Subject: tracked bomb-disposal robot with manipulator arm

Hello,

We equip and support police and army bomb-disposal teams. We need a remotely driven, tracked robot with an arm, so that nobody has to walk up to a device. We expect to take 30 a year for many years. Our own depot will maintain them.

It travels in a van bay 1700 mm long and 1700 mm high, and drives in on a ramp 760 mm wide between its kerbs. Ready for work it may weigh 500 kg. On site it must pass doorways 850 mm wide with its tools aboard, climb stairs of 35°, wade 250 mm deep and drive at 2.5 km/h or more. It must pull 2500 N. If it fails on a task, we must be able to drag it out.

The gripper must reach 2.5 m up and 1.6 m ahead of the tracks. It must lift 20 kg at full reach, 55 kg at 1150 mm ahead of the tracks and 100 kg at 400 mm. It needs to take things 250 mm wide and squeeze them with 500 N. It has to carry our cordless sabre saw, with places for two more tools, and change tools with nobody near.

The operator needs a view from at least 1.5 m up. Control is by radio, but we often jam radio ourselves, so it also needs a wired link of 150 m. An emergency stop must end all driven motion and leave the cameras on.

It works in rain and down to −20 °C, for 3.5 hours on its own 24 V supply at an average of 560 W.

The maker is a sheet-metal and machining firm. It builds the robots one at a time with a small crew, and won't pay for steel tools for pieces that are needed only by the dozen.

Regards

## Design

## What the loads ask

I measure from the sprocket axis. The track's nose is at 1110 mm and the shoulder at 820 mm, 714 mm up. The 55 kg load therefore hangs 1.44 m ahead of the shoulder, and the 100 kg load 0.69 m.

Tipping is about the front road wheels, at 860 mm. With 55 kg, load and arm make about 77 + 36 = 113 kg·m. The rest of the robot, 345 kg with its centre an estimated 0.4 m behind that line, gives 138 kg·m.

That settles the batteries' weight, which I count as 56 kg. Two 12.8 V, 120 Ah lithium units weigh only about 26 kg by themselves, and the missing 30 kg, 0.45 m behind the tipping line, would take 13.5 of the 25 kg·m in reserve. So 15 kg of steel are built into each case, and 56 kg lie low in the hull.

## Folding a long arm into a short van

| Choice | Taken | Rejected, and why |
|---|---|---|
| Forearm | telescope, 500 to 890 mm from elbow to wrist | fixed at 890: when folded, the gripper sticks out about 340 mm past the nose or hangs before the front cameras; 55 kg on a level forearm needs about 900 N·m |
| Elbow drive | motor in the turret, chain through the upper arm | motor at the elbow: 12 kg at 0.8 m adds 94 N·m at the shoulder |
| Aiming | turret, ±205° | turning on the tracks: the arm couldn't swing to the outer tools at the rear |

The chain has a second benefit. Both reducers react on the turret, so the forearm keeps its angle to the ground as the shoulder moves, and the shoulder reducer doesn't carry the elbow's torque. Its worst case is 100 kg with the upper arm level: (100 + 40) × 9.81 × 0.8 + 20 × 9.81 × 0.4 = 1180 N·m. The 40 and 20 kg are estimates for forearm with wrist, and for upper arm.

## Torque, axis by axis

| Axis | Needs | Has |
|---|---|---|
| Shoulder | 1180 N·m | 1300 N·m, 160:1 reducer, 400 W |
| Elbow, 55 kg, forearm level and drawn in | 495 + 115 = 610 N·m | 700 N·m rated, 250 W |
| Elbow, 20 kg at full reach | at most 262 + 115 + 40 × 9.81 × 0.39 = 530 N·m | the same |
| Wrist pitch, 55 kg in the jaws' cross vee, gripper 20° down | 55 × 9.81 × 0.416 + 10 = 234 N·m | 240 N·m |
| Telescope, 100 kg hanging | 1.2 kN plus friction | 2 kN |
| Jaws, 600 N each | 2 × 600 × 168/31 = 6.5 kN | 10 kN spindle |
| Turret | 380 N·m | 120 × 70/19 = 442 N·m before losses |
| Each track, pulling 2500 N | 2500 × 0.152/2 = 190 N·m | 250 N·m |

The turret's 380 N·m slews the stretched, loaded arm on a side slope of about 19°.

100 kg exceeds the wrist's rating on a level gripper, so it is lifted with the gripper at least 70° down and the forearm sloping steeply. That takes 100 × 9.81 × 0.443 × cos 70° + 10 = 159 N·m at the wrist; 60° would take 227 N·m, only 5% under the rating. Even with gripper and forearm both at 60°, the elbow needs (100 × 9.81 × 0.943 + 115) × cos 60° = 520 N·m of its 700.

The elbow's clutch gives way to a blow at 1400 N·m. On a 49 mm sprocket radius that is 29 kN, against the chain's 98 kN. If the turret's clutch slips at the same time, each of the elbow's taper rollers carries an estimated 39 kN of its 50 kN static rating. Because a chain has play, an encoder reads the elbow shaft itself.

The upper arm is a closed case, 142 mm deep (160 over the ribs at its seam) and 88 mm wide, that encloses the chain. At 1180 N·m it bends at little over 10 MPa. The sliding tube, 60 × 90 × 5 mm, sees about 310 N·m at the forearm's mouth, or about 10 MPa. Both its acetal liners still hold it at full stroke. Each is an upper and a lower shoe, 20 mm apart, on a flange that clears the tube by 0.3 mm all round, so it doesn't close on the tube like a ring in the cold.

## A hull that is a boat

A frame with bolted panels would have long seams under water. I weld a tub with 15 mm sides instead. The boss sockets are blind, the drive shafts pass lip seals, and the rear sockets lie above 250 mm. Hatch and turret base seal on cords.

The hull is 340 mm wide inside, which takes a 306 mm battery with 17 mm of foam each side. Above the wheels, welded channels widen it and lead cables past the batteries.

Four wheels a side carry the robot. The outer two are fixed, so the front doesn't sink as the arm takes a load. The inner two ride on sprung cranks.

The idler is pushed forward by two springs: 2 × 4 × 187 = 1500 N of preload, and 3400 N after 5 mm of recoil. Reversing at rated torque takes about 2800 N.

Three bolts couple each sprocket to its drive. With them out, it runs free on its own bearings and the robot can be dragged. Nobody should do that beside a device, so the robot sets out with a rope on the tow plate's eye, and comes out with locked tracks. The eye is a lug of 15 mm steel, welded on, because the rear wall would close a slot in the plate from behind. Up stairs of 35°, at a friction of 1 and with the 440 kg that the pieces may add up to, that takes 440 × 9.81 × (sin 35° + cos 35°) = 6.0 kN. Beside the eye's 18 mm hole this makes 6000/(22 × 15) = 18 MPa, and each of the plate's four M6 screws bears 1.5 kN, against about 12 at the yield of A4-80 stainless. The 10 mm rear wall bends at an estimated 80 MPa. Its sheet yields at about 190 MPa, but beside welds at only about 90, so the stress at its welded edges must be worked out, and a backing plate added if it comes near that. Then dragging out is to be tested at that pull. 150 m of rope, a shackle and a portable capstan winch come with the robot, all rated for 10 kN.

## Tools without hands

Three forks stand over the deck's rear end in a fan about the turret's axis, 20.5° apart, so the arm meets each one straight on. The saw sits in an adapter whose tongue slides down a fork's slot. On each side a contact plug and a peg enter two bores of a finger, which keys the tool and carries its trigger signal.

## Making 30 a year

| Pieces | Material | Process | What it asks of the shape |
|---|---|---|---|
| Hull and box sheets | aluminium 5052 | laser, bend, weld | flat blanks; pivot seats bored after welding |
| Turret cheeks, forearm housing | aluminium A356 | sand casting, milling | 1.5° draft, side walls of 11 to 12 mm |
| Upper arm halves | aluminium 6061 | milling from plate | open pockets, split on the centre plane |
| Palm, links, fingers | aluminium 7075 | milling | slots with cutter radii |
| Wheels, drums | aluminium 6061 | turning, hard anodising | round sections |
| Wheel axles, crank pins, joint shafts | 42CrMo4 | turning | stepped diameters |
| Slew pinion, roll gears | 42CrMo4 | hobbing, induction hardening | room for the hob |
| Bell cranks | S355 | laser, reaming | alike on both faces |
| Track pads | natural rubber | transfer moulding onto the slats | tapered sides |

A cheek milled from solid would start as a 49 kg block, so a casting pays. The pads alone justify a steel mould: 2 × 74 × 30 = 4440 a year.

Motors, reducers, slewing ring, bearings, track chain, cameras, radio and fibre reel are bought.

## Power, stop and cables

The drives are fed through two contactors in series, and each contact of the stop button opens one. Cameras, computer, radio and the reel's fibre converter are fed from ahead of them. The motors of the camera heads and of the reel would then run on after a stop, so they are fed from behind the contactors, by one more core in the same cables. Motor brakes fall in when power goes; jaws and mast lock by their screws.

Cables pass the turret's hollow centre, a cable chain to the upper arm, the hollow elbow shaft and a second chain beside the telescope. Of the arm's axes only the wrist's roll is endless, so a slip ring sits there.

## Building and servicing it

The order is: weld, bore and paint the hull; running gear; electronics, then batteries; turret floor, front and left cheek; arm; right cheek; mast; tool carrier; cables. Forearm, wrist and gripper are built on the bench.

For a battery change, six screws free drum box and magazine as one, then come the hatch's 14 and the battery bar's one. To open the chain, the right cheek comes off with the elbow's drive, and then the elbow's retainer and the upper arm's right half.

## Check against the brief

| Target | Verdict |
|---|---|
| Van bay 1700 × 1700 | met: 1500 long with the saw, 1510 high over the folded arm's camera |
| Ramp 760 | met: 685 over the tracks |
| Doorway 850 | met: 745 with the saw, about 800 with such a tool on both sides |
| 500 kg | met on estimate: 405 kg, though the pieces may add up to 440; to be weighed |
| 2.5 km/h | met: 52 rpm gives 3.0 |
| Stairs of 35° | torque met, 173 N·m a track; balance not shown: without its arm, the robot's centre lies about 218 mm ahead of the rear wheels, so it may be at most 218/tan 35° = 311 mm high. With the turret and the folded arm on top it is probably higher. Its height, and how far the arm must stretch ahead on stairs, have to be worked out, then tested |
| Pull 2500 N | torque met; needs a ground friction of 0.63 |
| Reach 2.5 m up, 1.6 m ahead | met: 2.86 and 1.86 |
| 20, 55 and 100 kg | torques met on paper in the poses above, the wrist's by only 2% with 55 kg at 20° down, by 20% at 40°, and by 34% with 100 kg at 70°; lifting and tipping to be tested, above all sideways |
| 250 mm wide, 500 N | met: 300 mm, 600 N |
| Saw and two more tools | met: three forks |
| Tool change; dragging out | to be tested |
| View from 1.5 m | met: 1.73 with the mast up |
| Radio, and a wired link of 150 m | met at the robot's end: mesh radio and 200 m of fibre; the operator's console is still to be designed |
| Stop ends all driven motion, cameras stay on | missed in part: tracks, arm, mast, camera heads and fibre reel stop and the cameras stay on, but the contactors don't cut the saw, which has its own battery. It must get a relay there, held closed by a feed from behind the contactors through the finger's contacts, which costs one more core in the cables that lead there. The relay's rating and its place have to be worked out on the buyer's own saw; the model doesn't have it yet |
| Wading, rain, −20 °C | to be tested |
| 3.5 h at 560 W | met on paper: 80% of 3072 Wh, less 210 Wh for the batteries' heaters, leaves 2250 Wh/560 W = 4.0 h; at −20 °C to be tested |

The run time rules out lead. Two 85 Ah gel batteries hold 2040 Wh, or 3.6 h on paper, but they usually give less than their rated capacity at 23 A, and less again in the cold, so a shortfall would be likely. The lithium units cost more, but hold 2 × 12.8 × 120 = 3072 Wh, of which I count on 80% in the cold and with age, and give the drives' 300 A for seconds. Their heaters keep them at 5 °C, which at −20 °C takes an estimated 60 W, or 210 Wh in 3.5 h. In frost the robot must stand on its charger until it sets out, so that they start warm.

The wrist has only 2% in hand with 55 kg and the gripper 20° down; held level, it falls 4% short. So the manual has 55 kg lifted with the gripper at least 40° down, which takes 55 × 9.81 × 0.443 × cos 40° + 10 = 193 N·m. Friction between the jaws can't be relied on for 55 kg and can't hold 100 kg, so such loads need a level round handle that lies in the jaws' cross vee, with the wrist rolled to suit. For loads without one, a sling on such a bar, rated for 100 kg, comes with the robot; whether the arm can lay it unaided is to be tested. The mast stands in the folded arm's way, so the arm must unfold before the turret slews. That keeps the robot compact, but it stays open: the control must block the slew until the arm is clear, and the buyer must be asked whether his teams can work that way.

I'll hold the model's release for the saw's relay, the balance on stairs, the rear wall's edges and the block on slewing; tow rope, winch and sling must be ready by the first delivery.

design.py (build123d, millimetres) builds the pieces and their assembly, and ends with product, the parts list, where each made piece names the folder of its shop programs. Part 1 of 7:

FILE: design.py
"""A tracked bomb disposal robot with a six-axis telescopic arm.

x runs forward from the sprocket axis, y to the robot's left, z up from the floor.
Hull and turret pieces are drawn in that frame, the links about their own joints, round pieces about Z.
"""
import functools
from contextlib import contextmanager
from math import acos, asin, atan2, copysign, cos, degrees, dist, hypot, pi, radians, sin, sqrt, tan
from typing import NamedTuple

from build123d import *


AXES = {"X": Vector(1, 0, 0), "Y": Vector(0, 1, 0), "Z": Vector(0, 0, 1)}


class Screws(NamedTuple):
    """A pattern of screws. The heads face `way` and bear at `level` on that axis; `grip` is what they clamp."""
    kind: str
    d: float
    length: float
    way: str
    level: float
    spots: list
    grip: float
    frame: Location = Location()


class Dowels(NamedTuple):
    """Pins that locate a joint and carry its torque. The joint's face lies at `level` on `axis`, and halves them."""
    d: float
    length: float
    axis: str
    level: float
    spots: list
    frame: Location = Location()


def polar(r, angle, centre=(0, 0)):
    return centre[0] + r * cos(radians(angle)), centre[1] + r * sin(radians(angle))


def course(a, b):
    return degrees(atan2(b[1] - a[1], b[0] - a[0]))


def ring(r, count, start=0, centre=(0, 0)):
    return [polar(r, start + 360 * k / count, centre) for k in range(count)]


def grid(firsts, seconds):
    return [(a, b) for a in firsts for b in seconds]


def both(size, about=0):
    return about - size, about + size


def spaced(start, *runs):
    """Points from `start` along straight runs, each given as its end and its number of even steps."""
    points = [start]
    for (a, b), steps in runs:
        a0, b0 = points[-1]
        points += [(a0 + (a - a0) * k / steps, b0 + (b - b0) * k / steps) for k in range(1, steps + 1)]
    return points


def towards(way):
    return AXES[way[-1]] * (-1 if way[0] == "-" else 1)


def on(at, way, x_dir=None):
    """The place of a round piece whose Z points along `way`."""
    way = towards(way) if isinstance(way, str) else Vector(way)
    return Location(Plane(at, x_dir=x_dir or ((0, 1, 0) if abs(way.X) > 0.99 else Vector(1, 0, 0) - way * way.X), z_dir=way))


# ======== Sizes ========
# Screws are stainless A4-80, and are set with a locking compound that also seals the tapped through holes.
CAP, BUTTON, SUNK, HEX, GRUB = "ISO4762", "ISO7380", "ISO10642", "ISO4017", "ISO4026"
PITCH = {3: 0.5, 4: 0.7, 5: 0.8, 6: 1, 8: 1.25, 10: 1.5, 12: 1.75, 16: 1.5}  # the last is the cable glands' fine thread
CLEARANCE = {3: 3.4, 4: 4.5, 5: 5.5, 6: 6.6, 8: 9, 10: 11, 12: 13.5}
COUNTERBORE = {3: 6.5, 4: 8, 5: 9.5, 6: 11, 8: 14, 10: 17.5, 12: 20}
CAP_HEAD = {3: 5.5, 4: 7, 5: 8.5, 6: 10, 8: 13, 10: 16, 12: 18}
HEX_HEAD = {4: (7, 2.8), 10: (16, 6.4), 12: (18, 7.5)}
SOCKET = {3: 2.5, 4: 3, 5: 4, 6: 5, 8: 6, 10: 8, 12: 10}
SUNK_HEAD, BUTTON_HEAD = 2.24, {3: 5.7, 4: 7.6, 5: 9.5, 6: 10.5, 8: 14}
# The bearings' shaft seats are k6, drawn at their nominal size
BEARINGS = {"3201": (12, 32, 15.9), "6002": (15, 32, 9), "6005": (25, 47, 12), "6008": (40, 68, 15), "6009": (45, 75, 16), "6804": (20, 32, 7), "61810": (50, 65, 7), "61820": (100, 125, 13),
            "32909": (45, 68, 15), "NJ1009": (45, 75, 16)}
BEARING_GRAMS = {"3201": 58, "6008": 200, "6009": 240, "61810": 52, "61820": 310, "32909": 190, "NJ1009": 260}
BEARING_KINDS = {"3201": "sealed double-row angular contact bearing 3201-2RS", "32909": "taper roller bearing 32909, C0 50 kN,", "NJ1009": "cylindrical roller bearing NJ 1009, C0 52 kN,"}
TAPER = (57, 62, 12)  # the 32909 over its rollers at each end, and its cup's width
LEAD_IN, TIGHT, PRESSED, BOND = 0.5, 0.02, 0.05, 0.04  # a chamfer, a bearing's interference, a pin's in steel, and the play that retaining compound fills
REAMED_TOGETHER = [("Turret flange", "Turret floor"), ("Joint shaft", "Forearm housing"), ("Palm", "Palm top")]  # their pin holes are finish-reamed through both
PIN_TIGHT = 0.02  # the cranks' keepers, the turret floor's dowels and the fingers' pivots are held by their fit alone, so their holes are reamed this much under size
CATCH_PLAY = 0.3  # a reducer's case is centred by its pilot and held by its screws; its pins only catch a slip, and have this play
DOWEL_SLOT = (0.05, 0.6)  # the play across a dowel's slot, and each way along it
EDGE_BREAK = 0.3  # the chamfer on the large pieces' edges that a hand meets; it is cut but not drawn
GASKET_T, SEAM = 1, 0.8  # a cover's flat gasket, free and squeezed
FOAM_T, FOAM_SEAM, WIPER_T = 2, 1.3, 2  # a foam gasket, free and squeezed, and the rubber of a wiper
GLAND_D, GLAND_THREAD = 16, 7
CORD, CORD_GROOVE = 2, (2.6, 1.5)  # a sealing cord, and its groove's width and depth
ALU, SHEET, CAST, STRONG = "aluminium 6061-T6", "aluminium 5052-H32", "aluminium A356", "aluminium 7075-T6"
STEEL, STAINLESS = "alloy steel 42CrMo4", "stainless steel 304"
GREY, BLACK, WHITE, RUBBER = "#3b434d paint", "#17181b paint", "#e4e4e0 paint", "#1c1c1e plastic"  # anthracite is RAL 7016
HARD_COAT, CHAMPAGNE, BRIGHT = "#74767c anodised aluminium", "#a9a491 anodised aluminium", "aluminium"
NICKEL, GLASS = "nickel", "#0b0d14 plastic"

# Hull. Widths are measured from the centre plane.
HULL_IN, HULL_OUT, HULL_REAR, BELLY, DECK_UNDER, DECK = 170, 185, -80, 110, 387, 395
TUB_T, TUB_BEND, REAR_WALL = 6, 9, (HULL_REAR, -70)
NOSE = [(928, BELLY), (995, 187), (995, 325), (929, DECK_UNDER)]
RIM_OUT, RIM_LOW, RIM_FRONT, RIM_WALL, CAP_T = 225, 312, 782, 3, 3
DECK_FRONT = 921
DUCT_WAYS, DUCT_WAY_Z, DUCT_LANES = ((0, 130), (610, 740)), (321, 379), (195, 212)  # the rims are cable ducts past the batteries, with a window at each end
HATCH, HATCH_T = ((-42, 438), both(184)), 5
HATCH_WAY, FRONT_WAY = ((-20, 420), both(167)), ((500, 780), both(150))
HATCH_SCREWS = Screws(SUNK, 5, 12, "+Z", DECK + HATCH_T, grid(range(-10, 440, 105), both(176)) + grid((-32, 431), both(60)), HATCH_T)
HATCH_CORD, BASE_CORD, DECK_VENT = ((-25, 424), both(170.5), 8), ((490, 790), both(155.5), 10), (60, 120)
RAIL, RAIL_T = ((150, 776), (174, 208)), 4
BUMPER_Z, BUMPER_T, LUG_HALF, LUG_OUT = (240, 270), 6, 52, 1021
LATCH_BLOCK, LATCH_AT = ((-20, 20), both(14), (0, 30)), grid([815], both(200))
LATCH_SCREWS = Screws(CAP, 5, 30, "+Z", 23, grid(both(11), [0]), 23)
EARTH_SCREW = Screws(BUTTON, 5, 8, "+Y", HULL_OUT, [(888, 359)], 0)  # an earthing point on each side
# Rear wall fittings as (y, z)
SOCKETS, BIG_SOCKETS, ISOLATOR, REAR_EYE = [(137, 362), (103, 362), (66, 358), (139, 320), (103, 320)], [(130, 278), (70, 278)], (-75, 343), (-88, 282)
SOCKET_HOLE, BIG_SOCKET_HOLE = 18, 24

# Running gear
SPROCKET_Z, WHEEL_Z, WHEEL_D, WHEEL_X = 189, 109, 180, (242, 444, 660, 860)
IDLER, ROLLER, ROLLER_D = (1004, 254), (410, 296), 100  # a new track is taut with the idler here
TRACK_MID, TRACK_WIDE = 287.5, 110
WHEEL_SPAN, CARRIER = (233.5, 341.5), 227
WHEEL_DISC, WHEEL_STEP_D, WHEEL_CORE_D, HORN_WAY, HORN_FLARE = 8, 148, 108, 20, (4, 12)  # the guide pins have 4 a side in their groove, and 8 at its flared mouth; the knuckles have 6 between the rims
CAP_D, CAP_DEEP, ROLLER_CAP_D = 90, 3, 40
CAP_RING, CAP_RING_AT = 1.5, WHEEL_SPAN[1] - 7  # the O-ring that seals and holds a cap
WHEEL_SEATS, ROLLER_SEATS = (236, 306), (236, 317)  # where the bearings start
PILOT_D, PILOT_DEEP = 20, 2.5
AXLE_D, AXLE_FOOT, AXLE_GROOVE, AXLE_GROOVE_D = 25, 187, (200.5, 209.5), 22  # a road wheel's axle stands deep in its socket
AXLE_LOCK = Screws(GRUB, 8, 12, "-X", -AXLE_GROOVE_D / 2 - 12, [(0, sum(AXLE_GROOVE) / 2)], 0)
WHEEL_SCREW = Screws(CAP, 10, 25, "+Z", 322, [(0, 0)], 4)
ROLLER_SCREW = Screws(CAP, 8, 120, "+Z", 329, [(0, 0)], 329 - CARRIER + PILOT_DEEP)
CRANK_SPAN, CRANK_WHEEL, CRANK_TIP, CRANK_TRAVEL = (212, CARRIER), (-96, -57), (-56, 96), 10
CRANK_AT = [(x - CRANK_WHEEL[0], WHEEL_Z - CRANK_WHEEL[1]) for x in WHEEL_X[1:3]]
CRANK_STOP_R, CRANK_STOP_D, CRANK_ANGLE = 58, 12, degrees(atan2(CRANK_WHEEL[1], CRANK_WHEEL[0]))
CRANK_EYE_D, JOURNAL_D, BUSH, BUSH_AT, PIVOT_FLOOR = 46, 30, (34, 15), (176, 196.5), 174  # the crank's pin turns in two bushes in the hull's boss
PIVOT_GROOVE, PIVOT_KEEPER = both(2.2, (BUSH_AT[0] + BUSH[1] + BUSH_AT[1]) / 2), (4, 32)
KEEPER_SPOT_D, KEEPER_SPOT_LEVEL = 7, 14  # the spot face on which the keeper's hole starts
SPIGOT_SHORT = 1  # pin and axle end so far inside the crank, so that their washers clamp it however thin the plate is rolled
PIVOT_SCREW, CRANK_AXLE_SCREW = (Screws(CAP, 10, 25, way, level, [(0, 0)], WHEEL_SCREW.grip + SPIGOT_SHORT) for way, level in (("+Z", CARRIER + 4), ("-Z", CRANK_SPAN[0] - 4)))
BOSSES = {"Wheel boss": (50, CARRIER), "Roller boss": (28, CARRIER), "Pivot boss": (CRANK_EYE_D, CRANK_SPAN[0] - 0.2), "Stop boss": (32, CRANK_SPAN[0] - 0.5)}  # diameter and face
SPRING_ANCHOR, SPRING_Y, SPRING_D, SPRING_WIRE, SPRING_COILS = (-188, 22), 200.5, 22.5, 4.5, 27
POST_D, POST_JOURNAL, POST_SCREW, POST_WASHER = 16, 12, Screws(CAP, 6, 30, "+Z", 18, [(0, 0)], 18), (18, 6.4, 1.6)
SPRING_EYE, SPRING_START = (18.5, 9), 9.5  # an eye's diameter and width, and from its middle to the first coil
SPRING_LONG, SPRING_FREE = dist(SPRING_ANCHOR, CRANK_TIP) - 2 * SPRING_START, 121  # a wheel lifts at 430 N, near its share of the weight, and is on its stop at 1050
# Track tensioner, about the idler's height. Its bolts take up 18 forward and let go 5; their tips end the recoil
GUIDE_X, GUIDE_HALF, GUIDE_OUT, SLIDER_HALF, SLIDER_OUT, SLIDER_TRAVEL = (786, 964), 48, 229, 22, 219, 5
SLIDER_REAR, CROSSHEAD_X, DIE_SPRING_Z, DIE_SPRING_Y, DIE_SPRING = 802, (1029, 1045), 35, 205, (25, 12.5, 47)  # outside, bore and fitted length
STRIP_T, STRIP_PLAY, STRIP_X = 2, 0.1, (SLIDER_REAR, GUIDE_X[1] - WIPER_T)  # slide strips line the guide on all four sides
SLIDER_IN = HULL_OUT + STRIP_T + STRIP_PLAY
GUIDE_ROOM = (HULL_OUT, SLIDER_OUT + STRIP_PLAY + STRIP_T), both(SLIDER_HALF + STRIP_PLAY + STRIP_T)
SEAT_WASHER, SEAT_NUT, JAM_NUT = (24, 13, 2.5), 10.8, 6
GUIDE_SCREWS = Screws(CAP, 6, 45, "+Y", 222, grid(range(798, 903, 26), both(36)), 222 - HULL_OUT)
TENSION_BOLTS = Screws(HEX, 12, 100, "+X", GUIDE_X[1] + SLIDER_TRAVEL + 100, grid([DIE_SPRING_Y], both(DIE_SPRING_Z)), 0)
# Track: ISO 4348 slat-band chain of 38.1 pitch on a double-cut sprocket
SLATS, SLAT_PITCH, SLAT_T, SLAT_GAP, KNUCKLE_D, KNUCKLE_HALF, KNUCKLE_IN, HORN_D, HORN_LONG, HORN_Y = 74, 38.1, 3, 1.2, 12, 40, 4.2, 7, 33, 12.5
SPROCKET_TEETH, SPROCKET_D, SPROCKET_PITCH_R, SPROCKET_PINS, RAMP_SLATS = 50, 305, 152, 14, 6
PAD_BASE, PAD_TOP, PAD_HIGH, PAD_LONG = 28, 17, 16, 106
DRUM, DRUM_D, DISC_T, DISC_BORE, DRUM_SEATS = (267.5, 307.5), 228, 6, 136, (262, 285)
HUB_FLANGE, HUB_TOP, HUB_DOME = (313.5, 321.5), 342.5, (170, 150)
SHAFT_FLANGE, SHAFT_FLANGE_D, SHAFT_END, SHAFT_END_D, DRIVE_KEY, KEY_SUNK = (300, 322), 96, 70, 35, (10, 8, 70, 90), 5
BARREL_D, BARREL_PILOT, BARREL_FLANGE, BARREL_SEATS = 100, 88, (HULL_OUT, 197), (190, 274)
HUB_SCREWS = Screws(CAP, 6, 30, "+Z", 336, ring(39, 12, 15), 336 - SHAFT_FLANGE[1])
HUB_BOLTS = Screws(HEX, 12, 35, "+Z", HUB_FLANGE[1], ring(100, 3, 18), HUB_FLANGE[1] - DRUM[1])
DISC_SCREWS = [Screws(SUNK, 6, 16, way, level, ring(80, 6, 48), DISC_T) for way, level in (("-Z", DRUM[0] - DISC_T), ("+Z", DRUM[1] + DISC_T))]
BONDED_SEAL = (13, 8.7, 1)
BARREL_SCREWS = Screws(CAP, 8, 40, "+Z", BARREL_FLANGE[1] + BONDED_SEAL[2], ring(59, 6, 30), BARREL_FLANGE[1] + BONDED_SEAL[2] - HULL_IN)
GEARBOX_HALF, GEARBOX_IN, TRACK_MOTOR_D, TRACK_MOTOR_END = 67, 50, 110, 226
# Supply and electronics
FLOOR = BELLY + TUB_T
# With the turret ahead, the rear battery lifts 130, goes 80 back over the track motors, and lifts out; the front one slides back to follow it
BATTERY, TERMINAL, GAS_NIPPLE = (168, 306, 208), (45, 120), (138, -45)
BATTERY_X, BATTERY_TOP = (246, 246 + BATTERY[0]), FLOOR + BATTERY[2]
CLEAT, BAR_T, BAR_HALF = (both(9), both(40), (0, 35)), 8, 28
CLEAT_X = (BATTERY_X[0] - CLEAT[0][1], BATTERY_X[1] + BATTERY[0] + CLEAT[0][1])
BAR_PAD, BAR_PAD_X, BAR_UNDER, BAR_POST = (100, 12), (330, 470), BATTERY_TOP + 8, (16, 10)  # the pads are squeezed by a third, and take up 2 either way in a battery's height
BATTERY_SCREWS = Screws(CAP, 8, 200, "+Z", BAR_UNDER + BAR_T, [(CLEAT_X[0], 0)], BAR_UNDER + BAR_T - FLOOR - CLEAT[2][1])
BAR_END, BAR_CATCH, GAS_OUTLET = 520, ((460, 495), both(7.5)), (-150, 368)
TRAY, TRAY_Z, TRAY_T = ((616, 896), both(145)), FLOOR + CLEAT[2][1], 5
TRAY_CLEAT_X, TRAY_CATCH = 630, (886, 908)
TRAY_SCREWS = Screws(CAP, 5, 16, "+Z", TRAY_Z + TRAY_T, grid([TRAY_CLEAT_X], both(28)), TRAY_T)
TRAY_TOP = TRAY_Z + TRAY_T
BOARD, BOARD_T, BOARD_AT, BOARD_HOLES, SPACER = (100, 70), 1.6, (716, 0), grid(both(45), both(30)), 10
BOARD_SCREWS = Screws(CAP, 3, 16, "+Z", SPACER + BOARD_T, BOARD_HOLES, SPACER + BOARD_T)
# Bought boxes on two feet: length, width, height
TRACK_DRIVER, COMPUTER, CONTACTOR, AXIS_DRIVER = (120, 80, 40), (200, 90, 40), (126, 92, 56), (70, 54, 24)
FOOT, FOOT_T = 12, 3
TRAY_UNITS = {"driver left": (TRACK_DRIVER, Pos(700, 100, TRAY_TOP)), "driver right": (TRACK_DRIVER, Pos(700, -100, TRAY_TOP)),
              "computer": (COMPUTER, Pos(834, 0, TRAY_TOP) * Rot(0, 0, 90))}
HULL_DRIVER_AT = on((REAR_WALL[1], 0, 152), "+X")
CONTACTOR_AT = on((REAR_WALL[1], 0, 290), "+X", (0, 0, 1))

# Turret
TURRET = (640, 0)
BASE_PLATE, BASE_TOP, TURRET_UNDER = ((478, 800), both(182)), 414, 449
BASE_SCREWS = Screws(BUTTON, 8, 30, "+Z", BASE_TOP, grid((492, 574, 706, 788), both(165)), BASE_TOP - DECK)
RING_D, RING_RACE, RING_HIGH, FLANGE_UNDER, FIXED_R, TURNING_R = 287, 251, 22, 439, 134.5, 117.5
RING_SCREWS = Screws(CAP, 6, 25, "+Z", BASE_TOP + 14, ring(FIXED_R, 12, 15), 14)
FLANGE_SCREWS = Screws(SUNK, 6, 25, "+Z", TURRET_UNDER, ring(TURNING_R, 12, 15), TURRET_UNDER - FLANGE_UNDER)
RING_DOWELS, FLANGE_DOWELS, FLOOR_DOWELS = (Dowels(8, 16, "Z", z, ring(r, 2, start), Pos(*TURRET)) for z, r, start in ((BASE_TOP, FIXED_R, 90), (FLANGE_UNDER, TURNING_R, 90), (TURRET_UNDER, 50, 0)))
SLEW_MODULE, SLEW_TEETH, SLEW_FACE = 3, (70, 19), (416.5, FLANGE_UNDER - 1)  # the ring's inside teeth and the pinion's
SLEW_KEYWAY = (25, 8, 15.8)  # bore, width and reach, DIN 6885
SLEW_PINION = (TURRET[0] + SLEW_MODULE * (SLEW_TEETH[0] - SLEW_TEETH[1]) / 2, 0)
PINION_SEAT = BASE_TOP - BEARINGS["6008"][2]
SLEW_MOTOR_SCREWS = Screws(CAP, 8, 20, "-Z", DECK - 8, ring(48, 4, 45), 8)
ENCODER_D, ENCODER_GAP, ENCODER_SPAN, SLEEVE_D, CABLE_WAY = 70, (53, 54), (402, BASE_TOP), 44, 36
SHOULDER, DRUM_R, TURRET_SLOPE = (820, 714), 81, 5.7
TURRET_REAR, TURRET_FRONT, CHEEK, CHEEK_FLOOR, CHEEK_WALL, COVER_T = 446, 753, (92, 205), 104, 12, 4
CHIN, CROWN = SHOULDER[1] - DRUM_R, SHOULDER[1] + DRUM_R * tan(radians(45 + TURRET_SLOPE / 2))
NAPE = (505, CROWN - (SHOULDER[0] + DRUM_R - 505) * tan(radians(TURRET_SLOPE)))
CHEEK_OUTLINE = [(TURRET_REAR, TURRET_UNDER, 3), (TURRET_FRONT, TURRET_UNDER, 3), (TURRET_FRONT, CHIN, 10.5), (SHOULDER[0] + DRUM_R, CHIN, DRUM_R),
                 (SHOULDER[0] + DRUM_R, CROWN, DRUM_R), (*NAPE, 5), (TURRET_REAR, 661, 5)]
CAST_DRAFT = 1.5
CHEEK_COVER_SCREWS = Screws(BUTTON, 4, 12, "+Y", CHEEK[1] + SEAM + COVER_T, [(452, 455), (600, 455), (747, 455), (747, 545), (752, 634), (820, 639), (895, 714), (820, 789), (667, 774), (509, 758), (452, 639), (452, 545)], SEAM + COVER_T)
FLOOR_TOP, FLOOR_POCKET, FRONT_BACK, ROOF_T = 483, ((470, 706), both(64)), 719, 4
FLOOR_SCREWS = Screws(CAP, 8, 20, "+Z", 460, grid((560, 626, 692), both(52)), 460 - TURRET_UNDER)
CHEEK_SCREWS = Screws(CAP, 10, 30, "+Y", CHEEK_FLOOR, [*grid((480, 550, 620, 690), [474]), (728, 510), (728, 600)], CHEEK_FLOOR - CHEEK[0])
CHEEK_DOWELS = {side: Dowels(10, 24, "Y", side * CHEEK[0], [(515, 474), (728, 555)]) for side in (1, -1)}
BACK_X, BACK_HALF, BACK_Z = (434, TURRET_REAR), 147, (457, 618)
BACK_SCREWS = Screws(CAP, 5, 20, "-X", BACK_X[0], grid(both(125), (490, 590)), 12)
ROOF_SCREWS = Screws(SUNK, 4, 12, "+Z", CHIN + ROOF_T, grid((440, 728), both(60)), ROOF_T)
REAR_BOX_LINE, BOX_T = [(TURRET_REAR - 1, 626), (342, 597), (342, 473), (TURRET_REAR - 1, TURRET_UNDER)], 3
REAR_BOX_SCREWS = Screws(BUTTON, 4, 12, "+Y", BACK_HALF + BOX_T, grid([439], (464, 611)), BOX_T)
BACK_DRIVERS = [on((BACK_X[0], y, 538), "-X", (0, 0, 1)) for y in (-80, -22, 80)]
BACK_WAY, BACK_WAY_HALF, ARM_LANE, BACK_SOCKET = (29, 545), 12, 68, (-176, 509)
ROOF_GLANDS = {9: (700, ARM_LANE), 7: (670, ARM_LANE)}  # by the size of their cables
# The shoulder's cable chain is 728 long, of which the arm's lowest pose needs 640
OUTER_CHAIN, ARM_CHAIN_START, ARM_CHAIN_RUNS = (23, 26, 28), (600, CHIN + ROOF_T + 13), ((7, 0), (7, -20), (6, -8), (6, -2))  # wide, high and pitch; links and their turn
ARM_CHAIN_SCREWS = Screws(SUNK, 4, 8, "+Z", CHIN + ROOF_T + 3, grid([ARM_CHAIN_START[0] + 24], both(5.5, ARM_LANE)), 3)
EYE_RECESS, EYE_FLOOR, EYE_TILT, LAMP_Y = (both(84), (495, 620)), 737, 20, 52
EYE_WAYS = grid((-LAMP_Y, 0, LAMP_Y), [572])
EYE_FRAME = Pos(TURRET_FRONT - 2, 0, 566) * Rot(0, 90 + EYE_TILT, 0)
EYE_SCREWS = Screws(CAP, 4, 16, "+X", EYE_FLOOR + 6, grid(both(40), [606]), 6)
LAMP_SCREWS, INSERT = Screws(SUNK, 3, 12, "+Z", 6, ring(20.5, 4, 45), 6), (4, 6)  # the last is their heat-set inserts' size
SPEAKER, SPEAKER_HALF = (521, 557), 60
SPEAKER_SCREWS = Screws(CAP, 4, 12, "+Z", 8, grid(both(48), both(48)), 8)
MICROPHONE, FRONT_SOCKET = (165, 596), (122, 590)
MICROPHONE_SCREWS = Screws(CAP, 3, 12, "+Z", 6, ring(16, 4, 45), 6)
TOP_FRAME = Pos(NAPE[0], -150, NAPE[1]) * Rot(0, -TURRET_SLOPE, 0)  # on the right cheek's top
GPS_AT, TOP_PLUG = 214, (170, -20)
GPS_SCREWS = Screws(CAP, 3, 10, "+Z", 4, grid(both(26, GPS_AT), both(18)), 4)
BACK_EYE_SCREWS = Screws(CAP, 4, 12, "+Z", 5, grid([104], both(30)), 5)
ARM_HALF, REDUCER_D, REDUCER_RING, REDUCER_PILOT, REDUCER_END, REDUCER_PAD, REDUCER_RATIO = 44, 156, (54, CHEEK[0]), 116, 146, 112, 160
REDUCER_SCREWS = Screws(CAP, 8, 50, "-Z", REDUCER_RING[0], ring(69, 12, 15), REDUCER_RING[1] - REDUCER_RING[0])
OUTPUT_SPOTS, OUTPUT_PINS = ring(48, 8, 22.5), ring(46, 2)
REDUCER_DOWELS = Dowels(10, 24, "Z", CHEEK[0], ring(69, 4))
OUTPUT_DOWELS, JOINT_DOWELS = Dowels(10, 30, "Z", ARM_HALF, OUTPUT_PINS), Dowels(10, 20, "Z", 0, OUTPUT_PINS)
LIFT_MOTOR, LIFT_MOTOR_D, BELT_SETTING = (522, 586), 76, 3  # the motor slides so far each way to tension its belt
LIFT_MOTOR_SCREWS = Screws(CAP, 6, 20, "+Z", CHEEK_FLOOR + 8, ring(48, 4, 45), 8)
BIG_PULLEY, SMALL_PULLEY = dict(d=54.6, teeth=22, wide=30, bore=19, key=(6, 12.3), groove=5.2), dict(d=30.7, teeth=20, wide=10, bore=8, key=(2, 5), groove=3)
PULLEY_AT, BIG_END, SMALL_END = REDUCER_END + 6, 34, 14
BIG_END_SCREW = Screws(BUTTON, 6, 16, "+Z", PULLEY_AT + BIG_END + 3, [(0, 0)], 3.5)  # these draw a pulley against its shaft's shoulder
SMALL_END_SCREW = Screws(CAP, 3, 10, "+Z", SMALL_END + 1.5, [(0, 0)], 2)

# Upper arm, about the shoulder: X toward the elbow, the pegs on -Z
UPPER_ARM, LEAN = 800, 60.7
ELBOW = polar(UPPER_ARM, 90 + LEAN, SHOULDER)
RIB_R, RIB_T, ARM_R, ARM_EDGE, ARM_ROOM, ARM_SKIN = 80, 11, 71, 10, 63, 7
CHAIN_Y, SEAT_Y, JOINT_FLANGE_D, JOINT_BORE = 6, (-14, 26), 116, 26
# The elbow's taper rollers stand back to back, with their load centres 70 apart: 20 kN on each at the turret's and the elbow's rated torques, 39 kN when both clutches slip
SEAT_LIP, SEAT_LIP_D, JOINT_COLLAR, JOINT_SEAL_D, JOINT_WASHER = 3, 62, (54, 10, 12), 78, (55, 45)  # the collar's diameter and span
ARM_SCREWS = Screws(CAP, 5, 20, "-Y", -RIB_T, [*grid(range(160, 801, 160), both(74.5)), (UPPER_ARM + 74.5, 0), *(polar(74.5, a) for a in (140, 220))], RIB_T)
SEAM_DOWEL_Z = ARM_ROOM + 6  # their holes end inside the case's wall
SEAM_DOWELS = Dowels(6, 16, "Y", 0, [(80, -SEAM_DOWEL_Z), (UPPER_ARM - 80, SEAM_DOWEL_Z)])
ARM_COVER_HALF, ARM_COVER_START, ARM_COVER_T, ARM_WINDOW, WINDOW_FLOOR = 51, 84, 3, 66, -33
ARM_COVER_SCREWS = Screws(BUTTON, 4, 10, "-Y", -ARM_HALF - SEAM - ARM_COVER_T, [*grid(range(160, 801, 80), both(42)), (UPPER_ARM + 42, 0)], SEAM + ARM_COVER_T)
ARM_OUTPUT_SCREWS = Screws(CAP, 8, 25, "-Y", 35, OUTPUT_SPOTS, ARM_HALF - 35)
JOINT_SCREWS = Screws(SUNK, 8, 20, "+Z", 10, OUTPUT_SPOTS, 10)
JOINT_END, JOINT_KEY, JOINT_KEY_FLOOR = 88, (14, 9, 40, 30), 17
RETAINER_D, RETAINER_SCREWS = 53, Screws(SUNK, 4, 16, "+Z", JOINT_END + 3, [polar(18, side * a) for a in (48, 90, 132) for side in (1, -1)], 3)
CHAIN_PITCH, CHAIN_TEETH, CHAIN_ROLLER, CHAIN_TOOTH, CHAIN_PLATE, CHAIN_WIDE = 25.4, 12, 15.88, 15, 24.1, (15.9, 32.4, 36.6)  # ANSI 80H: inside, over plates, over pins.
CHAIN_R = CHAIN_PITCH / 2 / sin(pi / CHAIN_TEETH)
CHAIN_TAILS, CHAIN_ROD, TURNBUCKLE = (11, 4), 14, (24, 120, 440)  # the links that lead off each sprocket, the rods between, and their sleeves' size and place
WINDOW_BAYS, WINDOW_BAY = range(280, 521, 80), (28, 44)  # between the cover's screws the window widens, so that a tommy bar swings 49 degrees
ELBOW_RING, READER_FRAME = (57, RETAINER_D + 2 * BOND), Pos(UPPER_ARM, 0, 0) * on((0, WINDOW_FLOOR, 0), "-Y") * Rot(0, 0, 150)
READER_SCREWS = Screws(CAP, 3, 10, "+Z", 4, grid([43], both(4.5)), 4)
PEGS, PEG_D, PEG_HIGH, ARM_GLANDS = grid((252, 292, 332), [24]), 20, 36, {9: (125, 6), 7: (125, -20)}
CHAIN_SWIVEL, GUARD, GUARD_T = (170, 0), ((8, 82), both(38)), 3
GUARD_SCREWS = Screws(BUTTON, 4, 10, "-Z", -RIB_R - GUARD_T, grid((25, 60), [RIB_T / 2]), GUARD_T)

# Forearm, about the elbow
FORE, FORE_FLOOR, FORE_WALL, FORE_HALF, FORE_TOP, FORE_SEAM, FORE_END, FORE_COVER_T = (46, 141), 54, 11, 66, 172, 292, 390, 3
BROW = [(137, FORE_HALF), (69, FORE_TOP)]
FORE_OUTLINE = [(-261, FORE_TOP, 4), (-261, 50, 5), (-197, -FORE_HALF, 8), (FORE_SEAM, -FORE_HALF), (FORE_SEAM, FORE_HALF), (*BROW[0], 10.5), (*BROW[1], 4)]
FORE_COVER_SCREWS = Screws(BUTTON, 4, 12, "+Y", FORE[1] + SEAM + FORE_COVER_T,
                           spaced((205, 60), ((168, 60), 1), ((131, 64), 1), ((65, 166), 2), ((-255, 166), 6), ((-255, 53), 2), ((-193, -60), 2), ((205, -60), 8)), SEAM + FORE_COVER_T)
FORE_NOSE_SCREWS = FORE_COVER_SCREWS._replace(spots=[*grid((254, 285), both(53)), (285, 0)])  # these go into the guide collar
FORE_DRAINS, PULLEY_RELIEF = grid((-150, 190), [76]), ((-205, -6), (-196, -22.5), 26)  # the last is milled in the sloping wall, 3.8 clear of the lead screw's pulley
FORE_VENT, FORE_JOINT = (94, 135), (BROW[0][0], 0.8)  # the vent, and the place and depth of the seam under the brow
ELBOW_PAD, FORE_PAD, BRACKET_PAD, ELBOW_GROOVE = 68, 58, 66, 105.7
TUBE_Y, TUBE, TUBE_WALL, TUBE_R, TUBE_X, STROKE = 100, (60, 90), 5, 8, (-170, 445), 390
SPIGOT_X, SPIGOT_HALF, LINER_T, LINER_LONG = 223, 58, 3, 40
LINER_GAP, LINER_RELIEF = 20, 0.3  # the gap between a liner's two shoes, and its flange's room round the tube
COLLAR_SCREWS = [Screws(SUNK, 5, 16, way, z, grid((240, 276), (72, 126)), FORE_HALF - SPIGOT_HALF + 0.1) for way, z in (("+Z", FORE_HALF), ("-Z", -FORE_HALF))]
LINER_SCREWS = Screws(SUNK, 3, 10, "-X", -LINER_T, grid(both(14), both(53)), LINER_T)
WIPER_PLATE_T, WIPER_GRIP = 3, 1.7  # the wiper's rim is squeezed to this
WIPER_SCREWS = Screws(SUNK, 3, 16, "-X", -LINER_T - WIPER_GRIP - WIPER_PLATE_T, LINER_SCREWS.spots, LINER_T + WIPER_GRIP + WIPER_PLATE_T)
PLUG_X, HEAD_SPIGOT = (TUBE_X[0] - 4, -146), 405
PLUG_SCREWS, HEAD_SCREWS = ([Screws(SUNK, 5, 12, way, z, spots, TUBE_WALL + 0.1) for way, z in (("+Z", TUBE[1] / 2), ("-Z", -TUBE[1] / 2))] for spots in (grid([-158], both(10, TUBE_Y)), grid((416, 434), [TUBE_Y])))
LEAD, LEAD_SCREW_END, BRACKET_X, REACH_CENTRES, BRACKET_BOSS = 4, 252, (PLUG_X[0] - 16, PLUG_X[0]), (255 - 20 * 5) / 2, (42, 6)
REACH_ANGLE, REACH_SETTING = 95, (-4, 1.5)  # the motor slides in to take the belt, and out to tension it
REACH_MOTOR = polar(REACH_CENTRES, REACH_ANGLE, (TUBE_Y, 0))
NUT_SCREWS = Screws(CAP, 4, 16, "+X", PLUG_X[1] + 8, ring(19, 4, 45, (TUBE_Y, 0)), 8)
BRACKET_TOP, BRACKET_STEP, THRUST_T = 127, (114, 21), 3
BRACKET_SCREWS = Screws(CAP, 6, 60, "+Y", BRACKET_STEP[0], grid([sum(BRACKET_X) / 2], (*both(35), 116)), BRACKET_STEP[0] - BRACKET_PAD)
BRACKET_DOWELS = Dowels(8, 24, "Y", BRACKET_PAD, grid([sum(BRACKET_X) / 2], (0, 104)))
REACH_WASHER = (9, 4.3, 0.8)  # a spanner reaches the motor's bolts from the side, under the belt
REACH_MOTOR_SCREWS = Screws(HEX, 4, 25, "-X", BRACKET_X[0] - REACH_WASHER[2], ring(20, 4, REACH_ANGLE + 45, REACH_MOTOR), BRACKET_X[1] - BRACKET_X[0] + REACH_WASHER[2])
THRUST_SCREWS = Screws(SUNK, 4, 12, "-X", BRACKET_X[0] - THRUST_T, grid(both(19.5, TUBE_Y), both(14)), THRUST_T)
FORE_DRIVERS = [on((x, FORE_PAD, 130), "+Y") for x in (-108, -4)]
# The telescope's cable chain lies beside the bracket
REACH_CHAIN, REACH_LANE, REACH_RUNS, REACH_ENDS, CHAIN_BEND, TAB = (18, 19, 20), 131, (32, 108), (PLUG_X[0] - 20, 27), 38, (18, 3)  # wide, high and pitch
LUG_Z, POST_Z = (REACH_RUNS[0] + REACH_CHAIN[1] / 2, TUBE[1] / 2 + 5), (REACH_RUNS[1] - REACH_CHAIN[1] / 2 - 15, REACH_RUNS[1] - REACH_CHAIN[1] / 2)
LUG_SCREWS = Screws(CAP, 3, 12, "+Z", LUG_Z[1], grid([REACH_ENDS[0] + 8], both(4, REACH_LANE)), LUG_Z[1] - LUG_Z[0])
TAB_SCREWS = Screws(SUNK, 3, 10, "+Z", POST_Z[1] + TAB[1], grid([REACH_ENDS[1] + 11], both(4, REACH_LANE)), TAB[1])
CHAIN_POST_SCREWS = Screws(CAP, 5, 16, "+Y", FORE_PAD + 10, grid((-2, 14), [sum(POST_Z) / 2]), 10)
BROW_ANGLE = degrees(atan2(BROW[1][1] - BROW[0][1], BROW[0][0] - BROW[1][0]))
BROW_FRAME = Pos(BROW[1][0], 0, BROW[1][1]) * Rot(0, BROW_ANGLE, 0)  # X down the sloping face
BROW_SOCKETS, BROW_PLUG, BROW_LAMP = grid([56], both(16, 96)), (96, 96), (26, 96)
BROW_SCREWS = Screws(BUTTON, 4, 6, "+Z", 0, [*grid(BROW_LAMP[:1], both(18, 96)), *grid(BROW_PLUG[:1], both(26, 96))], 0, BROW_FRAME)
FORE_SIDE_SCREW = Screws(SUNK, 4, 8, "-Y", FORE[0], [(-96, 18)], 0)  # these close tapped points for accessories; this one lies flush, as the upper arm passes over it
FORE_EYE, RISER_TOP = (-162, 160), FORE_TOP + 44
RISER_WAY, RISER_WELL = (FORE_EYE[0], 132), 24  # the cable's way lies under the camera's foot
RISER_SCREWS = Screws(CAP, 5, 45, "+Z", FORE_TOP + 36, grid(both(26, FORE_EYE[0]), (72, 84)), 36)

# Wrist head on the tube, in the forearm's frame
WRIST, WRIST_PITCH = (500, -22), 22
HEAD_X, HEAD_Y, HEAD_Z, HEAD_FLOOR, HEAD_SEAT = (TUBE_X[1], 556), (48, 141), (-78, 48), 56, 66
PITCH_CASE_D, PITCH_SPINDLE_D, PITCH_BORE, PITCH_TOP, PITCH_RATIO = 100, 64, 20, 127, 100
HEAD_WAYS, PITCH_BORE_END = grid(both(13, TUBE_Y), [31]), 464  # the holes for the cables and the motor's shaft
PITCH_CASE_SCREWS = Screws(SUNK, 5, 20, "-Y", HEAD_Y[0], ring(42, 6, 0, WRIST), HEAD_FLOOR - HEAD_Y[0])
PITCH_DOWELS = Dowels(8, 16, "Y", HEAD_FLOOR, [polar(42, a, WRIST) for a in (30, 150, 210, 330)])
PITCH_MOTOR_SCREWS = Screws(CAP, 4, 16, "-X", HEAD_SPIGOT - 6, grid(both(19, TUBE_Y), both(19)), 6)
HEAD_COVER_SCREWS = Screws(SUNK, 3, 10, "+Y", HEAD_Y[1] + FOAM_SEAM + 3, [(451, 42), (549, 41), (452, -71), (540, -66)], FOAM_SEAM + 3)

# Wrist, about its pitch axis: X along the gripper
WRIST_HALF, WRIST_HIGH, WRIST_X, WRIST_SPLIT, WRIST_NOSE, WRIST_RIB = 45, 56, (-145, 78), -34, 89, 7
ROLL_MODULE, ROLL_TEETH, ROLL_FACE = 1.5, (44, 26), (-52, -38)
LOBE, LOBE_D = (-ROLL_MODULE * sum(ROLL_TEETH) / 2, 0), 86
ROLL_WALL, ROLL_ROOM_END, LOBE_BORE, LOBE_END = (-62, -56), -128, 56, -160
LOBE_ROUND, LOBE_PATH, LOBE_PLUG = 6, LOBE_D / 2 + 4, (-60, 0)
WRIST_SCREWS = Screws(CAP, 6, 90, "+Y", PITCH_TOP - 6, ring(24, 6, 30), PITCH_TOP - 6 - WRIST_HALF)
WRIST_DOWELS = Dowels(8, 28, "Y", WRIST_HALF, [polar(24, a) for a in (120, 300)])
WRIST_LONG_SCREWS = Screws(CAP, 5, 60, "-X", WRIST_SPLIT - 50, grid([34], both(47)), 50)
WRIST_RIB_SCREWS = Screws(CAP, 5, 12, "-X", WRIST_SPLIT - WRIST_RIB, grid([-45], both(49)), WRIST_RIB)
SPLIT_DOWELS = Dowels(6, 16, "X", WRIST_SPLIT, grid([0], both(48.5)))  # they set the gears' centres and the slip ring's
WRIST_WAYS, WRIST_GROOVE = {7: (39.6, 2.8), 5: (39.2, -4.2)}, ((32.7, -3), (32.7, 3), 21)  # the cables' holes by size, and their groove in the rear half
GEAR_GUARD_D, GEAR_GUARD_SCREWS = ROLL_MODULE * (ROLL_TEETH[0] + 2) + 2, Screws(CAP, 3, 30, "-X", WRIST_SPLIT - 23, grid([36.5], both(19)), 23)
SLIP_DRIVE, SLIP_LUG = (5.1, (5, 11), 3.5), 4.96  # width, ends and depth of the slot that turns the slip ring's rotor, and the width of its lug
ROLL_MOTOR_SCREWS = Screws(SUNK, 4, 12, "+X", ROLL_WALL[1], ring(20, 4, 45, LOBE), 6)
SLIP_RING_SCREWS = Screws(CAP, 3, 10, "+X", ROLL_ROOM_END + 3, ring(17, 3, 90), 3)
WRIST_DRIVER, WRIST_DRIVER_AT = (26, 16, 56), on((ROLL_ROOM_END, 4, 30.5), "+X")
WRIST_PLATE_SCREWS = Screws(SUNK, 3, 8, "-Z", -WRIST_HIGH - 4, grid((-136, -54), (-18, 18)), 4)
ROLL_SEATS, ROLL_FLANGE, ROLL_FLANGE_D, ROLL_TAIL, ROLL_TAIL_D = (WRIST_SPLIT, WRIST_NOSE - 10), (90, 104), 80, -58, 36
PINION_KEYWAY, ROLL_KEYWAY = (12, 4, 7.8), (ROLL_TAIL_D, 6.04, 20.8)  # bore, width and reach, DIN 6885
ROLL_KEY, ROLL_KEY_FLOOR, ROLL_KEY_ENDS = 6, ROLL_TAIL_D / 2 - 3.5, (ROLL_FACE[0] + 4, WRIST_SPLIT - 4)
# Gripper, in the wrist's frame: the fingers move in XY
PALM_X, PALM_WALL, PALM_HALF, PALM_GAP, PALM_POST = (ROLL_FLANGE[1], 228), 112, 25, 14.25, 186
PALM_OUTLINE = [(PALM_X[0], 46), (PALM_WALL, 102, 8), (140, 102, 10), (PALM_X[1], 44, 4)]
INNER_PIVOT, KNUCKLE_STEP, LINK, LINK_WIDE, LINK_HALF, LINK_ANGLE, TONGUE_HALF, PIN = (141, 55), (-19, 36), 168, 18, 14, 3, 6, 8
KNUCKLE_GROOVE = (7.6, 0.9)  # for a DIN 471 circlip under the link
JAW_FACE, OPENING, LEVER, LEVER_SQUARE, CROSS_HALF = -27, 300, 31, 18.5, 8  # the lever is square to the screw at that link angle
LINK_RANGE = [degrees(asin((half - JAW_FACE - INNER_PIVOT[1]) / LINK)) for half in (0, OPENING / 2)]
CROSS_SHUT, CROSS_X, CROSS_OPEN = (INNER_PIVOT[0] + LEVER * tan(radians(a - LEVER_SQUARE)) for a in (LINK_RANGE[0], LINK_ANGLE, LINK_RANGE[1]))
BLOCK, BLOCK_PLAY, LEVER_BELLY, LEVER_TIP = 12, 0.05, (22, 15), (45.5, 8.5)  # a sliding block's size
LEVER_REACH = LEVER / cos(radians(LINK_RANGE[1] - LEVER_SQUARE))
FINGER_X, FINGER_BACK, FINGER_HALF, JAW_X, JAW_T = (13, 152), 6, 21, 100, 9
JAW_GROOVES = [(0, 3.5), *((side * z, 0.9) for z in range(5, 21, 2) for side in (1, -1))]  # place and depth
CROSS_GROOVES = [(134, 4.5), *((x, 0.9) for x in (112, 116, 120, 124, 128, 140, 150))]  # against a pull out of the jaws
TOOL_BORES, TOOL_BORE_D, TOOL_BORE_DEEP, CONTACT_LONG, CONTACT_WAY = (30, 54, 78), 16, 14, 12, (30, -7)
PALM_SCREWS = Screws(CAP, 5, 16, "-X", PALM_X[0] - 9, grid(both(28), both(18)), 9)
JAW_DRIVE_SCREWS = Screws(CAP, 4, 12, "-X", PALM_X[0] - 5, ring(22, 4, 45), 5)

PALM_TOP_SCREWS = Screws(SUNK, 5, 20, "+Z", PALM_HALF, grid([214], both(11)), PALM_HALF - PALM_GAP)
JAW_SCREWS = Screws(SUNK, 3, 30, "+Y", FINGER_BACK, grid((107, 145), both(15)), FINGER_BACK - JAW_FACE - JAW_T)
CONTACT_SCREWS = Screws(SUNK, 3, 8, "+Y", FINGER_BACK + 3, grid((42, 66), both(6)), 3)
SIGHT_X, SIGHT_HALF, SIGHT_FOOT, SIGHT_TOP, RANGER_TOP = (114, 204), 33, (39, 14), 64, 100
SIGHT_SCREWS = Screws(CAP, 4, 80, "+Z", RANGER_TOP - 4, grid((121, 182), both(26)), RANGER_TOP - 4 - PALM_HALF)

# Mast
MAST, MAST_TUBE, MAST_WALL, MAST_Z, MAST_STROKE = (-166, -175), 66, 4, (205, 1015), 500
MAST_INNER, MAST_INNER_WALL, MAST_PLUG_TOP, MAST_HEAD = 52, 3, 362, (1074, 1090)
MAST_FOOT_Z, MAST_FOOT_Y = (MAST_Z[0] - 20, MAST_Z[0]), (-208, 15)
MAST_FOOT_SCREWS = Screws(CAP, 8, 30, "+X", REAR_WALL[1], grid((-38, -14, 6), [MAST_Z[0] - 10]), 10)
MAST_PLUG_SCREWS = Screws(CAP, 8, 35, "-Z", MAST_FOOT_Z[0], [(MAST[0] + a, MAST[1] + b) for a, b in grid(both(16), both(16))], 20)
MAST_SIDE_SCREWS = Screws(BUTTON, 6, 16, "-Y", MAST[1] - MAST_TUBE / 2, grid(both(11, MAST[0]), (318, 348)), MAST_WALL + 0.5)
MAST_TOP_SCREWS = Screws(BUTTON, 5, 12, "-Y", MAST[1] - MAST_INNER / 2, grid(both(11, MAST[0]), [1048]), MAST_INNER_WALL + 0.1)
ROD_SCREW = Screws(BUTTON, 6, 45, "-X", MAST[0] - MAST_INNER / 2, [(MAST[1], MAST_TOP_SCREWS.spots[0][1])], MAST_INNER / 2 + 9)  # across the actuator's rod
MAST_GUARD_LINE, MAST_GUARD_BEND = [(-203, 258), (-203, 176), (-160, 152)], (4, 5)  # thickness and radius
MAST_GUARD_SCREWS = Screws(BUTTON, 5, 16, "-X", MAST_GUARD_LINE[0][0], grid((-130, -60, 0), [MAST_Z[0] - 10]), 4)
UPRIGHT_SCREWS = Screws(CAP, 6, 20, "-X", HULL_REAR - 12, grid(both(25), (314, 372)), 12)
STAY_T, MAST_GLANDS = 10, {7: (-124, 342), 4: (-124, 312)}  # by the size of their cables
STAY_SCREWS = Screws(SUNK, 6, 16, "+Z", DECK + STAY_T, grid([-62], (-205, -150)), STAY_T)
RADIO, RADIO_Z, RADIO_T, RADIO_Y = (-250, -182), (872, 1002), 38, -228
RADIO_PLATE_SCREWS = Screws(CAP, 5, 16, "-Y", RADIO_Y, grid((-206, -188), [1082]), 5)
RADIO_SCREWS = Screws(SUNK, 4, 12, "+Y", RADIO_Y + 5, grid((-242, -212), (886, 988)), 5)
MAST_CHAIN_X, MAST_CHAIN_START, MAST_CHAIN_RUNS = -222, (-130, 830), ((10, 0), (4, -45), (17, 0))
MAST_CHAIN_SCREWS = Screws(BUTTON, 4, 8, "-X", MAST[0] - MAST_TUBE / 2 - 4.5, grid((-162, -152), [MAST_CHAIN_START[1] + 12]), 4.5)
CHAIN_END_SCREWS = Screws(BUTTON, 4, 10, "-Y", RADIO_Y, grid(both(5, MAST_CHAIN_X), [1050]), 5)
STAY_CLAMP_SCREWS = Screws(CAP, 6, 16, "-X", MAST[0] - MAST_TUBE / 2 - 16, grid(both(18, MAST[1]), [DECK + STAY_T / 2]), 6)
ANTENNAS = [(-240, -14), (-216, 0), (-192, 8)]  # where each stands, and how far it leans forward
# Pan-tilt zoom camera, about its foot
EYE_FOOT, EYE_BASE, EYE_AXIS, EYE_HIGH, EYE_DIP = 7, 37, 143, 190, 6
EYE_FOOT_SCREWS = Screws(CAP, 4, 16, "-Z", -10, grid(both(31), both(31)), 10)
# Fibre drum box and tool magazine
CARRIER_Z, CARRIER_X, CARRIER_HALF = (DECK + HATCH_T + 3, DECK + HATCH_T + 13), (-50, 293), 222
SKID_Y = 205
CARRIER_SCREWS = Screws(CAP, 6, 25, "+Z", CARRIER_Z[1], grid((118, 170, 238), both(SKID_Y + 8)), CARRIER_Z[1] - DECK)  # ahead of the shelf: box and magazine lift off the hatch as one
BOX_HALF, BOX_SIDE_T, SHELF_Z = 198, 4, (535, 545)
DRUM_BOX_LINE = [(290, CARRIER_Z[1]), (290, 567), (183, 670), (72, 616)]
POST_X, POST_FRONT, POST_T = -32, 44, 3
BOX_SIDE_SCREW = Screws(BUTTON, 4, 6, "+Y", BOX_HALF + BOX_SIDE_T, [(244, 445)], 0)
BOX_LATCH, BOX_LATCH_AT = (42, 14, 3), grid((85, 205), both(SKID_Y + 7))
BOX_LATCH_SCREWS = Screws(BUTTON, 5, 12, "+Z", BOX_LATCH[2], grid(both(8), [0]), BOX_LATCH[2])
FORK_TURNS, FORK_FRAME = (-20.5, 0, 20.5), Pos(-100, 0, 573) * Rot(0, -45, 0)  # X up the fork's slope
FORK_LONG, FORK_HALF, FORK_T, FORK_SLOT, FORK_THROAT, MOUNT_S, MOUNT_Y, MOUNT = 188, 56, 8, 32, 52, (25, 140), 39, (30, 25)
FORK_SCREWS = Screws(SUNK, 6, 16, "+Z", FORK_T, grid(MOUNT_S, both(MOUNT_Y)), FORK_T, FORK_FRAME)
FORK_LEG_T = 20
FORK_LEG_SCREWS = Screws(CAP, 6, 20, "-Z", SHELF_Z[0], grid((-10, 26), [0]), SHELF_Z[1] - SHELF_Z[0])
REEL, REEL_D, REEL_HALF = (180, 530), 190, 150
REEL_SCREWS = Screws(CAP, 5, 12, "+Z", CARRIER_Z[1] + 4, grid(both(50, REEL[0]), both(REEL_HALF + 22)), 4)
FAIRLEAD_SCREWS = Screws(CAP, 5, 12, "+Z", CARRIER_Z[1] + 4, grid([-36], both(120)), 4)
STOP_BLOCK = ((250, 292), (-CARRIER_HALF - 2, -BOX_HALF - BOX_SIDE_T - 0.5), (CARRIER_Z[1], CARRIER_Z[1] + 36))
STOP_SCREWS = Screws(SUNK, 4, 16, "-Z", CARRIER_Z[0], grid((258, 272), [-213]), 10)
BOX_FOOT, BOX_WAY, DECK_PLUGS = ((POST_X + 4, 280), both(7), (CARRIER_Z[1], CARRIER_Z[1] + 12)), (262, 432), grid([50], (-128, -100))
BOX_SCREWS = Screws(SUNK, 6, 20, "-Z", CARRIER_Z[0], grid((0, 126, 262), both(BOX_HALF - 7)), CARRIER_Z[1] - CARRIER_Z[0])
# Sabre saw in its adapter, in the fork's frame
SAW_HALF, ADAPTER_T, SAW_SOCKET = 42, 3, (136, 44)
SAW_PEG, PEG_COLLAR, PEG_PILOT = (SAW_SOCKET[0] + TOOL_BORES[0] - TOOL_BORES[-1], SAW_SOCKET[1]), 2.5, 10  # plug and peg enter a finger's first and last bore
PEG_SCREW = Screws(CAP, 5, 20, "+Z", SAW_HALF + ADAPTER_T + 9, [(0, 0)], ADAPTER_T + 9)
KEEPER_X, KEEPER_GAP, BEVEL = (FORK_THROAT + 2, 126), 0.3, (3.5, 30)  # the last is the height and slope of the lead-ins of fork and keeper
SAW_SCREWS = Screws(BUTTON, 5, 10, "+Y", SAW_HALF + ADAPTER_T, [(134, 98), (104, 98), (28, 110), (-112, 122), (-130, 140), (-128, 164)], ADAPTER_T)
ADAPTER_TOP, ADAPTER_LID, ADAPTER_PLUG = 181, (18, 122), (160, 0)
ADAPTER_LID_SCREWS = Screws(BUTTON, 5, 10, "+Z", ADAPTER_TOP + ADAPTER_T, grid((40, 100), [0]), ADAPTER_T)
TONGUE_SCREWS = Screws(SUNK, 5, 16, "-Z", -8 - KEEPER_GAP, grid((72, 112), [0]), 8)
# Laser pointer, in the forearm's frame
LASER_RAIL, LASER_AT, LASER_TILT, LASER_D, LASER_LONG = ((166, 386), both(24, 96)), (314, 96, 166), 22, 38, 205
LASER_RAIL_SCREWS = Screws(SUNK, 4, 12, "+Z", FORE_HALF + 6, grid((358, 378), both(14, 96)), 6)
LASER_FOOT_SCREWS = Screws(SUNK, 4, 12, "-Z", FORE_HALF, grid((250, 320), both(17, 96)), 6)
LASER_BOX_AT = Pos(204, 96, FORE_HALF + 6)
LASER_BOX = (46, 40, 30)


# ======== Modelling helpers ========
PIECES, FEATURES, DRAWING = {}, {}, []


def piece(name, material=None, finish=None, bought=None, **words):
    """Enters a piece in the parts list. Its drilled holes are kept in FEATURES for the machine programs."""
    def enter(make):
        @functools.cache
        def made():
            DRAWING.append({"holes": [], "undrilled": None})
            shape = make()
            FEATURES[name] = DRAWING.pop()
            return shape
        entry = {"bought": bought} if bought else {"folder": name.lower().replace(" ", "_")}
        PIECES[name] = {**entry, **{k: v for k, v in dict(material=material, finish=finish).items() if v}, **words}
        made.piece = name
        return made
    return enter


def point(axis, level, spot):
    a, b = spot
    return Vector(*{"X": (level, a, b), "Y": (a, level, b), "Z": (a, b, level)}[axis])


def outline(*corners):
    """A sketch through corners (a, b) or (a, b, radius)."""
    ends = []
    for before, here, after in zip(corners[-1:] + corners, corners, corners[1:] + corners[:1]):
        p, r = Vector(here[:2]), here[2] if len(here) > 2 else 0
        u, v = (Vector(before[:2]) - p).normalized(), (Vector(after[:2]) - p).normalized()
        half = acos(max(-1, min(1, u.dot(v)))) / 2
        ends.append((p + u * (r / tan(half)), p + (u + v).normalized() * (r / sin(half) - r), p + v * (r / tan(half))) if r else (p, None, p))
    edges = []
    for (start, middle, end), following in zip(ends, ends[1:] + ends[:1]):
        if middle is not None:
            edges.append(Edge.make_three_point_arc(start, middle, end))
        if (following[0] - end).length > 1e-5:
            edges.append(Edge.make_line(end, following[0]))
    return Face(Wire(edges))


def inset(corners, by, least=0):
    """The corners of an anticlockwise outline, moved inward; no radius comes out under `least`."""
    moved = []
    for before, here, after in zip(corners[-1:] + corners, corners, corners[1:] + corners[:1]):
        p = Vector(here[:2])
        u, v = (p - Vector(before[:2])).normalized(), (Vector(after[:2]) - p).normalized()
        q = p + Vector(-u.Y - v.Y, u.X + v.X) * (by / (1 + u.dot(v)))
        r = here[2] if len(here) > 2 else 0
        moved.append((q.X, q.Y, max(r - by if u.cross(v).Z > 0 else r + by, least)))
    return moved


def rect(a, b, r=0):
    return outline((a[0], b[0], r), (a[1], b[0], r), (a[1], b[1], r), (a[0], b[1], r))


def disc(d, at=(0, 0)):
    return Face(Wire.make_circle(d / 2, Plane(Vector(at))))


def slot(a, b, width):
    return Pos(*a) * Rot(0, 0, course(a, b)) * rect((-width / 2, dist(a, b) + width / 2), both(width / 2), width / 2)


def hexagon(across):
    return outline(*ring(across / sqrt(3), 6))


def pad(axis, span, *sketches, mode=Mode.ADD, frame=Location()):
    """Extrudes sketches along an axis over a span. Across X they are drawn in (y, z), across Y in (x, z)."""
    start, end = sorted(span)
    plane = {"X": Plane.YZ.offset(start), "Y": Plane.XZ.offset(-start), "Z": Plane.XY.offset(start)}[axis]
    way = (frame * Pos(AXES[axis])).position - frame.position
    extrude([frame * (plane * face) for sketch in sketches for face in sketch.faces()], end - start, dir=way, mode=mode)


def pocket(axis, span, *sketches, frame=Location()):
    pad(axis, span, *sketches, mode=Mode.SUBTRACT, frame=frame)


def spin(*profile, axis="Z", centre=(0, 0), mode=Mode.ADD, frame=Location()):
    """Revolves a half section of (diameter, level) or (diameter, level, chamfer) corners."""
    corners = []
    for before, here, after in zip(profile[-1:] + profile, profile, profile[1:] + profile[:1]):
        p = Vector(here[0] / 2, here[1])
        corners += [p + (Vector(q[0] / 2, q[1]) - p).normalized() * here[2] for q in (before, after)] if len(here) > 2 else [p]
    section = Face(Wire.make_polygon([point(axis, c.Y, (centre[0] + c.X, centre[1])) for c in corners]))
    revolve(frame * section, Axis(frame * on(point(axis, 0, centre), "+" + axis)), mode=mode)


def tube(outer, inner, span, chamfer_by=0, **where):
    edge = (chamfer_by,) if chamfer_by else ()
    spin((inner, span[0], *edge * bool(inner)), (outer, span[0], *edge), (outer, span[1], *edge), (inner, span[1], *edge * bool(inner)), **where)
